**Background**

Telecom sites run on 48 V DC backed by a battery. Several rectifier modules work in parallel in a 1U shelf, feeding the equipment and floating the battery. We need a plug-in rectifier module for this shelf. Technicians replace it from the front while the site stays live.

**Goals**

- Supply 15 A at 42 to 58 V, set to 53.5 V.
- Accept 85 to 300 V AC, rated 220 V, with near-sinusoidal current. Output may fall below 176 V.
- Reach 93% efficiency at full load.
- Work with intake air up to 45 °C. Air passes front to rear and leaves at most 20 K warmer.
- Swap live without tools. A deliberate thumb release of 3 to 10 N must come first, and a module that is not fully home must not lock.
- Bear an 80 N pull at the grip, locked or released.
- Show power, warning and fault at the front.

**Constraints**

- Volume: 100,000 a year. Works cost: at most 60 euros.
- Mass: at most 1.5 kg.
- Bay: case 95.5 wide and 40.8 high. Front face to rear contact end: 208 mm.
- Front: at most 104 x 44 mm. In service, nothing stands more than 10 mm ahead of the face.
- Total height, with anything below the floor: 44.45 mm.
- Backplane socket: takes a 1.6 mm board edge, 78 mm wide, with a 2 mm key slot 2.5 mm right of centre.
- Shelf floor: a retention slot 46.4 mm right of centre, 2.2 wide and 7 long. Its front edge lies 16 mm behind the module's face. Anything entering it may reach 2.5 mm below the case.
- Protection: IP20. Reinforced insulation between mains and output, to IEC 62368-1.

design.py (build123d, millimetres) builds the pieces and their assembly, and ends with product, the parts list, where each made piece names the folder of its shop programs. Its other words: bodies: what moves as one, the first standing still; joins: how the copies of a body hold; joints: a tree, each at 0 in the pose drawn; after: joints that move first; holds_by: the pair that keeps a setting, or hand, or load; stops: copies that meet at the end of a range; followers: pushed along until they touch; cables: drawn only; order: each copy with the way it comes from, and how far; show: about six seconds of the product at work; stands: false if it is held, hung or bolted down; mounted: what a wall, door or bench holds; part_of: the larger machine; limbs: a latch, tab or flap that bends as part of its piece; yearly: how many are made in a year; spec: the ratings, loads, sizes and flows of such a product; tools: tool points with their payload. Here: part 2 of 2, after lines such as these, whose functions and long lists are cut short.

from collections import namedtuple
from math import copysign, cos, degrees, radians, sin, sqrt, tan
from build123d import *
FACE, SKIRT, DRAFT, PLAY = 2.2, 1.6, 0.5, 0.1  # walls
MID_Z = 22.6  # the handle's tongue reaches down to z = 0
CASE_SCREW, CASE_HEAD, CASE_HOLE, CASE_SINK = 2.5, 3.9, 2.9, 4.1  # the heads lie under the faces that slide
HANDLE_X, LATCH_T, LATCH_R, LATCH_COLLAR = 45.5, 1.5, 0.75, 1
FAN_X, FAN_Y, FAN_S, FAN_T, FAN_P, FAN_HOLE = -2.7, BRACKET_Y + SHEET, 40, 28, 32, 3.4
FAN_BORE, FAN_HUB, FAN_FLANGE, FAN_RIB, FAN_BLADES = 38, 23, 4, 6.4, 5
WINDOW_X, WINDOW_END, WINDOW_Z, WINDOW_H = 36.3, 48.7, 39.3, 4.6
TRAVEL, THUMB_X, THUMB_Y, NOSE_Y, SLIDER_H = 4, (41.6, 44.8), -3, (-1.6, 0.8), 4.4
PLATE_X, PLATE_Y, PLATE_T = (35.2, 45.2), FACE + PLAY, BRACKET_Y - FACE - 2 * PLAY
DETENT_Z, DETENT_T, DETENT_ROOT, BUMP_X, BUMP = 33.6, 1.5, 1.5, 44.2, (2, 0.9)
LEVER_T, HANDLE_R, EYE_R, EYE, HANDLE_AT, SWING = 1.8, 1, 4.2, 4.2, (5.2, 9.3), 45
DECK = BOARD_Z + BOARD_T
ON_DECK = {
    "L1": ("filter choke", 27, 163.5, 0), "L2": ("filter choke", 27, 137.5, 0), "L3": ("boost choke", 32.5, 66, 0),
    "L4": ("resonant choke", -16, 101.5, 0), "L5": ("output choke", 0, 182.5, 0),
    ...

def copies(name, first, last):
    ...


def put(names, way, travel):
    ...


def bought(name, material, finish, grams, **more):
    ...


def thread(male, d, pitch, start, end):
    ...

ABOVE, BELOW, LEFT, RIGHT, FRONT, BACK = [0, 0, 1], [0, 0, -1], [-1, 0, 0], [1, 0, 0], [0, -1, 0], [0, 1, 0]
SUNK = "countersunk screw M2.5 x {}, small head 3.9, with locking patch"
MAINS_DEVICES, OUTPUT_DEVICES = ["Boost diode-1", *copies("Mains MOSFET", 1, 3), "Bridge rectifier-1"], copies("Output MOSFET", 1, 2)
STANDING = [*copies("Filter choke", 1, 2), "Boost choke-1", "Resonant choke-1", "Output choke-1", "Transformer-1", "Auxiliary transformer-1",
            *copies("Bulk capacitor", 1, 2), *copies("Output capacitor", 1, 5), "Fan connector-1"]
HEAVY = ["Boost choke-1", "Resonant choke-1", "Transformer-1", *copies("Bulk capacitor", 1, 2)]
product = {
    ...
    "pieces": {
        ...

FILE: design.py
        "Sink screw": bought("pan head screw M3 x 5 with locking patch", "steel", "zinc steel", 0.6, threads=thread(True, 3, 0.5, 0, -5)),
        "Fan screw": bought("thread-forming fan screw 4 x 10, low head", "steel", "blackened steel", 1.1, threads=thread(True, 4, -1.4, 0, -10)),
        "Case screw": bought(SUNK.format(3), "steel", "zinc steel", 0.13, threads=thread(True, CASE_SCREW, 0.45, -0.7, -3)),
        "Latch screw": bought(SUNK.format(4), "steel", "zinc steel", 0.16, threads=thread(True, CASE_SCREW, 0.45, -0.7, -4)),
    },

    "bodies": {"case": [], "slider": ["Slider-1"], "handle": ["Handle-1"], "rotor": ["Fan rotor-1"]},
    "joins": [
        *[[stud, "Base-1", "press"] for stud in copies("Stud", 1, 8)],  # clinched: the sheet flows into a groove
        *[[post, "Grille-1", "press"] for post in copies("Grille post", 1, 2)], ["Light pipe-1", "Bezel-1", "press"],
        *[[rivet, "Latch plate-1", "stake"] for rivet in ("Handle rivet-1", "Stop pin-1")],
        ["Bezel-1", "Base-1", "snap"], ["Bezel-1", "Latch plate-1", "snap"],
        ["Label-1", "Bezel-1", "glue"], ["Floor liner-1", "Base-1", "glue"], ["Cover liner-1", "Cover-1", "glue"],  # all self-adhesive
        *[[part, "Main board-1", "solder"] for part in MAINS_DEVICES + OUTPUT_DEVICES + STANDING],
        *[[part, "Main board-1", "glue"] for part in HEAVY],  # beads of silicone
    ],
    "joints": [
        {"name": "lock", "type": "slide", "on": "case", "moves": "slider", "at": [THUMB_X[0], FACE, WINDOW_Z], "axis": LEFT, "range": [0, TRAVEL],
         "holds_by": ["Slider-1", "Bezel-1"]},
        {"name": "handle", "type": "hinge", "on": "case", "moves": "handle", "at": [HANDLE_X + LEVER_T / 2, *HANDLE_AT], "axis": RIGHT,
         "range": [0, SWING], "after": {"lock": TRAVEL}, "holds_by": "hand"},
        {"name": "fan", "type": "hinge", "on": "case", "moves": "rotor", "at": [FAN_X, FAN_Y, MID_Z], "axis": FRONT},
    ],
    "limbs": [{"name": "detent", "of": "Slider-1", "at": [PLATE_X[0] + DETENT_ROOT, FACE, DETENT_Z + DETENT_T / 2], "axis": FRONT, "range": [0, 6.5],
               "box": [[PLATE_X[0] + DETENT_ROOT, 0, DETENT_Z - BUMP[1] - PLAY - WINDOW_Z], [WINDOW_END, FAN_Y, DETENT_Z + DETENT_T + PLAY - WINDOW_Z]]}],
    "stops": [
        {"joint": "lock", "at": 0, "between": ["Slider-1", "Bezel-1"]}, {"joint": "lock", "at": TRAVEL, "between": ["Slider-1", "Bezel-1"]},
        {"joint": "handle", "at": 0, "between": ["Handle-1", "Stop pin-1"]}, {"joint": "handle", "at": SWING, "between": ["Handle-1", "Stop pin-1"]},
    ],
    "followers": [{"joint": "detent", "between": ["detent", "Bezel-1"], "toward": -1}],
    "cables": [{"d": 2.4, "finish": "black rubber", "through": [["case", [FAN_X - FAN_S / 2, FAN_Y + FAN_T - FAN_FLANGE / 2, MID_Z], LEFT],
                                                                 ["case", [*ON_DECK["J2"][1:3], DECK + 8], BELOW]]}],
    "order": [
        {"put": ["Base-1"]}, put(copies("Stud", 1, 8), BELOW, 10),
        {"group": "latch", "steps": [{"put": ["Latch plate-1"]}, put("Stop pin-1", RIGHT, 10), put("Handle-1", RIGHT, 15), put("Handle rivet-1", RIGHT, 10)]},
        put("@latch", FRONT, 70), put(copies("Latch screw", 1, 3), RIGHT, 10),
        {"put": ["Floor liner-1"], "path": [[0, 0, 4.4], [-7.5, 0, 0], [0, 0, 40]]},
        {"group": "mains sink", "steps": [{"put": ["Mains heat sink-1"]}, put("Mains thermal pad-1", LEFT, 10), put(MAINS_DEVICES, LEFT, 15),
                                          put(copies("Device screw", 1, 5), LEFT, 15)]},
        {"group": "output sink", "steps": [{"put": ["Output heat sink-1"]}, put("Output thermal pad-1", RIGHT, 10), put(OUTPUT_DEVICES, RIGHT, 15),
                                           put(copies("Device screw", 6, 7), RIGHT, 15)]},
        {"group": "board", "steps": [{"put": ["Main board-1"]}, put("@mains sink", ABOVE, 40), put("@output sink", ABOVE, 40),
                                     put(copies("Sink screw", 1, 4), BELOW, 10), put(STANDING, ABOVE, 40)]},
        put("@board", ABOVE, 45), put(copies("Board screw", 1, 8), ABOVE, 45),
        {"group": "grille", "steps": [{"put": ["Grille-1"]}, put(copies("Grille post", 1, 2), FRONT, 10)]},
        {"group": "fan", "steps": [{"put": ["Fan bracket-1"]}, put(["Fan frame-1", "Fan rotor-1"], BACK, 30), put(copies("Fan screw", 1, 2), FRONT, 15),
                                   put("@grille", FRONT, 10), put(copies("Grille screw", 1, 2), BACK, 15)]},
        put("@fan", FRONT, 45), put(copies("Case screw", 1, 2), BELOW, 10),
        {"group": "cover", "steps": [{"put": ["Cover-1"]}, put("Cover liner-1", BELOW, 40)]}, put("@cover", ABOVE, 45),
        put(copies("Case screw", 3, 5), ABOVE, 10), put(copies("Case screw", 6, 9), LEFT, 10), put("Case screw-10", RIGHT, 10),
        {"group": "bezel", "steps": [{"put": ["Bezel-1"]}, put("Light pipe-1", BACK, 25)]},
        put("Slider-1", ABOVE, 15), put("@bezel", FRONT, 45), put("Label-1", FRONT, 10),
    ],
    "show": [
        {"move": {"lock": TRAVEL}, "seconds": 0.6}, {"move": {"handle": SWING}, "seconds": 1}, {"move": {"handle": 0}, "seconds": 1},
        {"move": {"lock": 0}, "seconds": 0.6}, {"light": True, "seconds": 0.5}, {"move": {"fan": 2160}, "seconds": 2.5, "steady": True},
    ],
    "stands": False, "mounted": ["Base-1"], "part_of": "1U rectifier shelf",  # not bolted: it lies in its bay, held by the handle's tongue
    "spec": {
        "volts": 220, "watts": 870, "ip": 20,  # mains in, DC out
        "mates": [["Fan frame-1", "fan 40"], ["Fan bracket-1", "fan 40 seat"]],
        "swap": {"pull": FRONT, "grip": "Handle-1", "release": "lock", "tools": False},
        "air": {"in": FRONT, "watts": 50, "rise": 15}, "live": {"Mains heat sink-1": 400},  # tied to the link's minus
        "loads": [{"joint": "handle", "newtons": 80}],
    },
}
